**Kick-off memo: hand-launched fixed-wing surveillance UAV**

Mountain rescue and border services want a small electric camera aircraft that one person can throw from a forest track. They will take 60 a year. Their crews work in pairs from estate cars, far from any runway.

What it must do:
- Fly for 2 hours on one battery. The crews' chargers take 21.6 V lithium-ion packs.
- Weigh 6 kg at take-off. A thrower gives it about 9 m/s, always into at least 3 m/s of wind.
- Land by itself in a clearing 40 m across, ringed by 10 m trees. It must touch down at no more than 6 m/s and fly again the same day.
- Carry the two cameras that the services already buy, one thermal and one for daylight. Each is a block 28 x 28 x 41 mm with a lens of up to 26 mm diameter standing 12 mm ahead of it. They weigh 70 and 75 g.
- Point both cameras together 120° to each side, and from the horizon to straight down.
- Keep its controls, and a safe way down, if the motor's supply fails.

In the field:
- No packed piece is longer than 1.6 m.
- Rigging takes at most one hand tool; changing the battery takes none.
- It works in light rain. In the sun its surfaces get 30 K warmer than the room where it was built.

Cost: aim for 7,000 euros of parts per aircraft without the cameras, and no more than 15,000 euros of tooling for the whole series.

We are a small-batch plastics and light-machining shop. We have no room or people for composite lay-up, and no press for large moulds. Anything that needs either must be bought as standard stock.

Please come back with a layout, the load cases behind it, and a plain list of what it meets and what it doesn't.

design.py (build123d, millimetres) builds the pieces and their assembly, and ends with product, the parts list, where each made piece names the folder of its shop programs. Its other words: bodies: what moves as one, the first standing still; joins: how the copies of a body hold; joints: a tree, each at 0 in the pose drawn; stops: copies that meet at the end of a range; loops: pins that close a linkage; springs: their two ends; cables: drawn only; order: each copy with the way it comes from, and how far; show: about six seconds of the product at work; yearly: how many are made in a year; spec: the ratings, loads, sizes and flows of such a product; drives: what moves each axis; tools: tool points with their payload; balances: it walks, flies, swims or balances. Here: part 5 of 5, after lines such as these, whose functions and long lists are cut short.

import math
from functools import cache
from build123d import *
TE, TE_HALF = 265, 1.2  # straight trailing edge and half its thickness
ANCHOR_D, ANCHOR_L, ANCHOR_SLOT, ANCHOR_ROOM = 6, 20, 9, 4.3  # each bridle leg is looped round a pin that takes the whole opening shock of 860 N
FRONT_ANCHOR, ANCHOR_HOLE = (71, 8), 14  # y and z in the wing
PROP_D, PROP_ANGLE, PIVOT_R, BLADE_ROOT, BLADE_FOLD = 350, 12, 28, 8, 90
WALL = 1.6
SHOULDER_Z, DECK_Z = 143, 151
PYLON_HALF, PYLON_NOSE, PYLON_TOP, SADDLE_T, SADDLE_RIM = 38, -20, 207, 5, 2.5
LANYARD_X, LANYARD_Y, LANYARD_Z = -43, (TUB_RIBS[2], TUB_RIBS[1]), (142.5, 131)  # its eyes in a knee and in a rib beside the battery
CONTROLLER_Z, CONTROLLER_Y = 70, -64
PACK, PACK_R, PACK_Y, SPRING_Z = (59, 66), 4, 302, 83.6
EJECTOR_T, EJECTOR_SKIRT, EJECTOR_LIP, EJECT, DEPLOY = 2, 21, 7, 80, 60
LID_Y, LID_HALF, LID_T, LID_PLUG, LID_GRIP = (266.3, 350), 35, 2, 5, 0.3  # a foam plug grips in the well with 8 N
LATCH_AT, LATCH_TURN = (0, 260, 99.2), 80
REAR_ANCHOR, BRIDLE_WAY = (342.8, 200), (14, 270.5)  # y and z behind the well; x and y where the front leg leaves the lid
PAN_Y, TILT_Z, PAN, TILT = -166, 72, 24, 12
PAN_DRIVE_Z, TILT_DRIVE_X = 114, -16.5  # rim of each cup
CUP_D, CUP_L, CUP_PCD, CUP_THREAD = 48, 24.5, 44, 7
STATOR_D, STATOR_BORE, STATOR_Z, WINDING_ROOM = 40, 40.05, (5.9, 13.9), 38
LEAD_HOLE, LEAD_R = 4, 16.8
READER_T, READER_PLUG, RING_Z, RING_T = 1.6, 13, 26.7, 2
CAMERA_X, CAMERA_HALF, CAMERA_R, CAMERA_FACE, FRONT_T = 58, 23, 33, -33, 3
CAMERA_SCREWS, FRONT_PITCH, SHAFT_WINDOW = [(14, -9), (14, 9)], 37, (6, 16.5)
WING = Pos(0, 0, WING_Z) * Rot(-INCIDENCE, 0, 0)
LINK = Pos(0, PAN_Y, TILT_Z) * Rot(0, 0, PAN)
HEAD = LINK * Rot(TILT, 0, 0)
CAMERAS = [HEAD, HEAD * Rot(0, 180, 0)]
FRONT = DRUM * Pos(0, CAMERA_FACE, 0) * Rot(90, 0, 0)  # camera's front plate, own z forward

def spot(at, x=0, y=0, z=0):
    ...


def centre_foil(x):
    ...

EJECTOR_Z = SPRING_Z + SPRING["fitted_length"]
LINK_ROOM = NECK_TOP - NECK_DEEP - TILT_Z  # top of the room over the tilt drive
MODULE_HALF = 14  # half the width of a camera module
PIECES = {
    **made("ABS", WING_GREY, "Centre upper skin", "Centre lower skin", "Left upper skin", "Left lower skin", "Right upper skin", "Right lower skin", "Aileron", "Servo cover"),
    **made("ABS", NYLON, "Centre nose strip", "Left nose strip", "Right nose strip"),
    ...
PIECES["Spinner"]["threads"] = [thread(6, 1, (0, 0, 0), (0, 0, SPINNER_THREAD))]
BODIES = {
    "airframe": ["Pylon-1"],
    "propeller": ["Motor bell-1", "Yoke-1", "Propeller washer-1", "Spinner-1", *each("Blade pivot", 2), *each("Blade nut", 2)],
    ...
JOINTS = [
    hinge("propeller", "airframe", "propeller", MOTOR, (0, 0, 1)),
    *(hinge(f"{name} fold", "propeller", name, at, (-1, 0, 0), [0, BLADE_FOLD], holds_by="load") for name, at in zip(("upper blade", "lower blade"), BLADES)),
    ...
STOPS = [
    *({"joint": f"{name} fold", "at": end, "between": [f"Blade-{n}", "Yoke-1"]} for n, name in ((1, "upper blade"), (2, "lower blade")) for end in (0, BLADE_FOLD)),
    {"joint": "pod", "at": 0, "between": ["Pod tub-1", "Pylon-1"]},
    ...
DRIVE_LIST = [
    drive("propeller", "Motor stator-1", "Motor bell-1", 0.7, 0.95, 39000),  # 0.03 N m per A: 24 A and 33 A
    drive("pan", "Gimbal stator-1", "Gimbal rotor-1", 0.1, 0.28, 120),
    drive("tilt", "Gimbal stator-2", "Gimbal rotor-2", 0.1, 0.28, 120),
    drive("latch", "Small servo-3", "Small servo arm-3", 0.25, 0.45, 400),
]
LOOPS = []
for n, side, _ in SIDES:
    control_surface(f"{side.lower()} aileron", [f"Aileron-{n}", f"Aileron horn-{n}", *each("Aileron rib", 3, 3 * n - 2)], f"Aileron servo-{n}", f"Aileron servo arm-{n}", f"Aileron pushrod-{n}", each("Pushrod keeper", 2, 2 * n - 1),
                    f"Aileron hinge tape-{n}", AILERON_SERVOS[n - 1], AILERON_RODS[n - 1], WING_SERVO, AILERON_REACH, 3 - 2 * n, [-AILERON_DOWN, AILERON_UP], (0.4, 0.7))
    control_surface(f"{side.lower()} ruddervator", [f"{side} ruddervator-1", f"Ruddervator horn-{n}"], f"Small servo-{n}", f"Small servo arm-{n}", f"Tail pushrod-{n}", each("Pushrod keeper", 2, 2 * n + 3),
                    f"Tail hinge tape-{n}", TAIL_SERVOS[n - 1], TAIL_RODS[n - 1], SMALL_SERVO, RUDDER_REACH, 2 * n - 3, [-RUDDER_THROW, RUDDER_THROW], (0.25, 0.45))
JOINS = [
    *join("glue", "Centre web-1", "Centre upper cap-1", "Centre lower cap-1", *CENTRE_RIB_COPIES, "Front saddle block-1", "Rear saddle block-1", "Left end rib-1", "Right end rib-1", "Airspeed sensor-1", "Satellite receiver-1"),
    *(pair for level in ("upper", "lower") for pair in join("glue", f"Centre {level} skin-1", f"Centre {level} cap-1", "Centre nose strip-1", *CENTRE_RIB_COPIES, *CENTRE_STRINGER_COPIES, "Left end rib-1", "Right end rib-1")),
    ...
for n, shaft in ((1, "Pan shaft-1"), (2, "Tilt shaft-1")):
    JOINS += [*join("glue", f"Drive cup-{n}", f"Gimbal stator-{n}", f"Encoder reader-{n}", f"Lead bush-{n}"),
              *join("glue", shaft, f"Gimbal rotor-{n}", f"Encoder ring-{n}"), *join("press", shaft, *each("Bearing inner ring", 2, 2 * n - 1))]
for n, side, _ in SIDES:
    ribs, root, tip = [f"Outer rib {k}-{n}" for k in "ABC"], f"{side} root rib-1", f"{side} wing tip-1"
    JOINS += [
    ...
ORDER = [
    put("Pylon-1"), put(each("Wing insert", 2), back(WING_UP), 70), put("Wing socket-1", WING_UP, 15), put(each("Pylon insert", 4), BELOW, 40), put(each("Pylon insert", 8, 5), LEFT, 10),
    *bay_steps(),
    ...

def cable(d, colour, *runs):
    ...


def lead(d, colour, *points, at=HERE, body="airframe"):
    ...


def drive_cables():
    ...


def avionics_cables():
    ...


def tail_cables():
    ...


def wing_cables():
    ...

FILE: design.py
def gimbal_cables():
    y, socket_z, over = CONTROLLER_Y + 3, CONTROLLER_Z + 19, DECK_Z - WALL - 2
    cup_top, gap = PAN_DRIVE_Z + CUP_L, (CUP_D / 2 + LINK_ROOM) / 2 - 0.4
    rise = lambda x: [(x, y, socket_z), (x, y, 133), (x, PAN_Y + 55, 133)]
    # Through the pan shaft the leads twist freely; round the tilt shaft the cameras' leads lie in a loose turn.
    down = lambda x: ("pod", [*rise(x), (x, PAN_Y + 30, over), (x, PAN_Y, over), (x, PAN_Y, cup_top)])
    out = lambda v: [(-1, v, LINK_ROOM + 5), (-1, v, gap)]
    socket_x, lead_x = TILT_DRIVE_X + CUP_L + READER_T + 0.8, TILT_DRIVE_X + CUP_L + 5.5
    cables = [
        lead(1.5, "black", *rise(4.7), (4.7, PAN_Y + 36, cup_top + 5.5), (0, PAN_Y + LEAD_R, cup_top + 5.5), (0, PAN_Y + LEAD_R, PAN_DRIVE_Z + STATOR_Z[1] + 3.6), body="pod"),
        lead(1.2, "grey", *rise(-4.7), (-READER_PLUG, PAN_Y + 26, cup_top + 2.5), (-READER_PLUG, PAN_Y + 2.5, cup_top + 2.5), body="pod"),
        cable(1.5, "black", down(2.7), ("gimbal link", [*out(2.7), (lead_x, 2.7, gap), (lead_x, LEAD_R, gap), (lead_x, LEAD_R, 0), (TILT_DRIVE_X + STATOR_Z[1] + 3.6, LEAD_R, 0)], LINK)),
        cable(1.2, "grey", down(-2.7), ("gimbal link", [*out(-2.7), (socket_x, -2.7, gap), (socket_x, -1.5, READER_PLUG + 0.6)], LINK)),
    ]
    for sign in (1, -1):
        x, v = SHAFT_WINDOW[1] + 0.8 * sign, -0.9 * sign
        cables.append(cable(1.4, "blue", down(v), ("gimbal link", [*out(v), (x, v, gap), (x, 17.5, gap), (x, 17.5, -6), (x, 14.5, -11.7)], LINK),
                            ("camera head", [(x, -14, 0), (x, -14, 14), (x, 0, 14), (x, 0, -2), (x + 12 * sign, 0, -2), (sign * (CAMERA_X - MODULE_HALF), 0, -1)], HEAD)))
    return cables


def bridle():
    """Two legs of 3 mm cord, each looped round its own pin, so that the aircraft hangs level and lands on its pad; and the lid's tether.

    The front leg lies along the top of the wing under a tape, and enters the bay through the lid's notch.
    """
    def loop(y, z):
        r = ANCHOR_D / 2 + 1.6
        return [(0, y + r * math.cos(a), z + r * math.sin(a)) for a in (math.radians(turn) for turn in range(30, 391, 45))]

    (x, y), (anchor_y, anchor_z), foil, pack_top = BRIDLE_WAY, FRONT_ANCHOR, centre_foil(0), PYLON_TOP - LID_PLUG
    along = [(0, anchor_y + 3, anchor_z + 8), (0, anchor_y + 4, foil.height(anchor_y, 1) + 3), *((x * min((at - anchor_y) / 100, 1), at, foil.height(at, 1) + 1.7) for at in range(90, TE + 1, 25))]
    return [
        cable(3, "white", ("airframe", [*loop(*REAR_ANCHOR), (0, REAR_ANCHOR[0], REAR_ANCHOR[1] + 5.2)]), ("parachute", [(0, PACK_Y + PACK[1] / 2 + 2.5, pack_top), (0, PACK_Y + PACK[1] / 2, pack_top - 2)])),
        cable(3, "white", ("airframe", [*loop(anchor_y, anchor_z), *along], WING), ("parachute", [(x, y, PYLON_TOP + 2), (x, y, pack_top)])),
        cable(1.5, "white", ("lid", [(-2, PACK_Y, PYLON_TOP - 1.6), (4, PACK_Y, PYLON_TOP - 1.6)]), ("parachute", [(5, PACK_Y, pack_top + 1.5), (5, PACK_Y, pack_top)])),
    ]


def lanyard():
    """Catches the pod, and is unhooked with its leads."""
    x, (rear, front), (top, eye) = LANYARD_X, LANYARD_Y, LANYARD_Z
    return cable(2, "grey", ("airframe", [(x, rear + 2, top), (x, rear - 8, top), (x, rear - 8, top - 12)]),
                 ("pod", [(x, rear - 8, top - 20), (x, rear - 8, 90), (x, front + 12, 90), (x, front + 12, eye), (x, front - 2, eye)]))


CABLES = [*drive_cables(), *avionics_cables(), *tail_cables(), *wing_cables(), *gimbal_cables(), *bridle(), lanyard()]

product = {
    "name": "Hand-launched fixed-wing surveillance UAV",
    "yearly": 60,
    "pieces": PIECES,
    "bodies": BODIES,
    "joins": JOINS,
    "joints": JOINTS,
    "stops": STOPS,
    "loops": LOOPS,
    "drives": DRIVE_LIST,
    "springs": [{"copy": "Ejector spring-1", "from": ["airframe", [0, PACK_Y, SPRING_Z]], "to": ["ejector", [0, PACK_Y, EJECTOR_Z]]}],
    # Drive rail: 21.6 V, 28 A at launch and 6 A in cruise, from the battery through its own 40 A blade fuse, the shunt and the arming transistor.
    # Avionics rail: 21.6 V, 5 A at the most, tapped ahead of that fuse, through a 15 A fuse and the main transistor; a blown drive fuse leaves autopilot, radio, servos and parachute latch alive.
    # On it: converters for 6 V 4 A (servos, 3.8 A peak), 12 V 1 A (radio, 0.4 A) and 5 V 1 A (autopilot and sensors, held up through a dip by a diode and 470 uF), and the gimbal's 5 A fuse.
    # Standby battery: 11.1 V, feeds only the 6 V and 5 V converters, through a diode, when the rail fails; a second diode keeps its current out of the rail. The board charges it at 0.3 A, and the main switch cuts it off too.
    # Main switch: its pair holds the main transistor on; released, it cuts every rail. The pack is charged off the aircraft.
    # Propeller motor: 40 A speed controller, limited to 28 A from the battery and 33 A in the motor (6,000 rpm and 20 N at launch), on a 3.3 mm2 pair and three phase leads through the front tube; no encoder, braked by the controller; throttle lead from the board.
    # Arming button: its pair, in series with the main switch, holds the arming transistor on; released, it cuts the speed controller's supply.
    # Aileron servos: own drivers and position sensors, 1 A peak each; wing lead, saddle connector, centre panel lead, joint connector, outer panel lead.
    # Ruddervator servos and latch servo: own drivers and position sensors, 0.6 A peak each; one lead each from the board's rear sockets, the tail's through the boom connector.
    # Pan and tilt motors (2 A and 24 W peak each), their two encoders and both cameras: gimbal controller, one lead each, through the hollow shafts; video lead to the radio.
    # Gimbal controller: 55 W at the most, 2.6 A at 21.6 V and 3.1 A from an empty pack, on two pairs of contacts; CAN in the same lead.
    # Airspeed sensor and satellite receiver: CAN and 5 V through the saddle connector to the autopilot. Radio: 12 V pair, serial lead to the autopilot, coaxial lead to the aerial.
    "cables": CABLES,
    "tools": [{"on": "Day camera-1", "at": spot(CAMERAS[1] * FRONT), "payload_kg": 0}],
    "balances": True,
    "order": ORDER,
    "show": [
        {"move": {"propeller": 720, "left aileron servo": 20, "right aileron servo": -12, "left ruddervator servo": 20, "right ruddervator servo": -20, "pan": -84, "tilt": 30}, "seconds": 1.5, "steady": True},
        {"move": {"propeller": 1440, "left aileron servo": -12, "right aileron servo": 20, "left ruddervator servo": -20, "right ruddervator servo": 20, "pan": 66, "tilt": 70}, "seconds": 1.5, "steady": True},
        {"move": {"propeller": 2160, "left aileron servo": 0, "right aileron servo": 0, "left ruddervator servo": 15, "right ruddervator servo": 15, "pan": -PAN, "tilt": -TILT}, "seconds": 1.5, "steady": True},
        {"move": {"upper blade fold": BLADE_FOLD, "lower blade fold": BLADE_FOLD, "latch": LATCH_TURN}, "seconds": 0.7},
        {"move": {"eject": EJECT, "lid": EJECT}, "seconds": 0.4, "steady": True},
        {"move": {"deploy": DEPLOY, "lid": EJECT + DEPLOY}, "seconds": 0.4, "steady": True},
    ],
    "spec": {"size": [3500, 1790, None], "grams": 6000, "volts": 21.6, "watts": 650, "run_hours": 2},
}
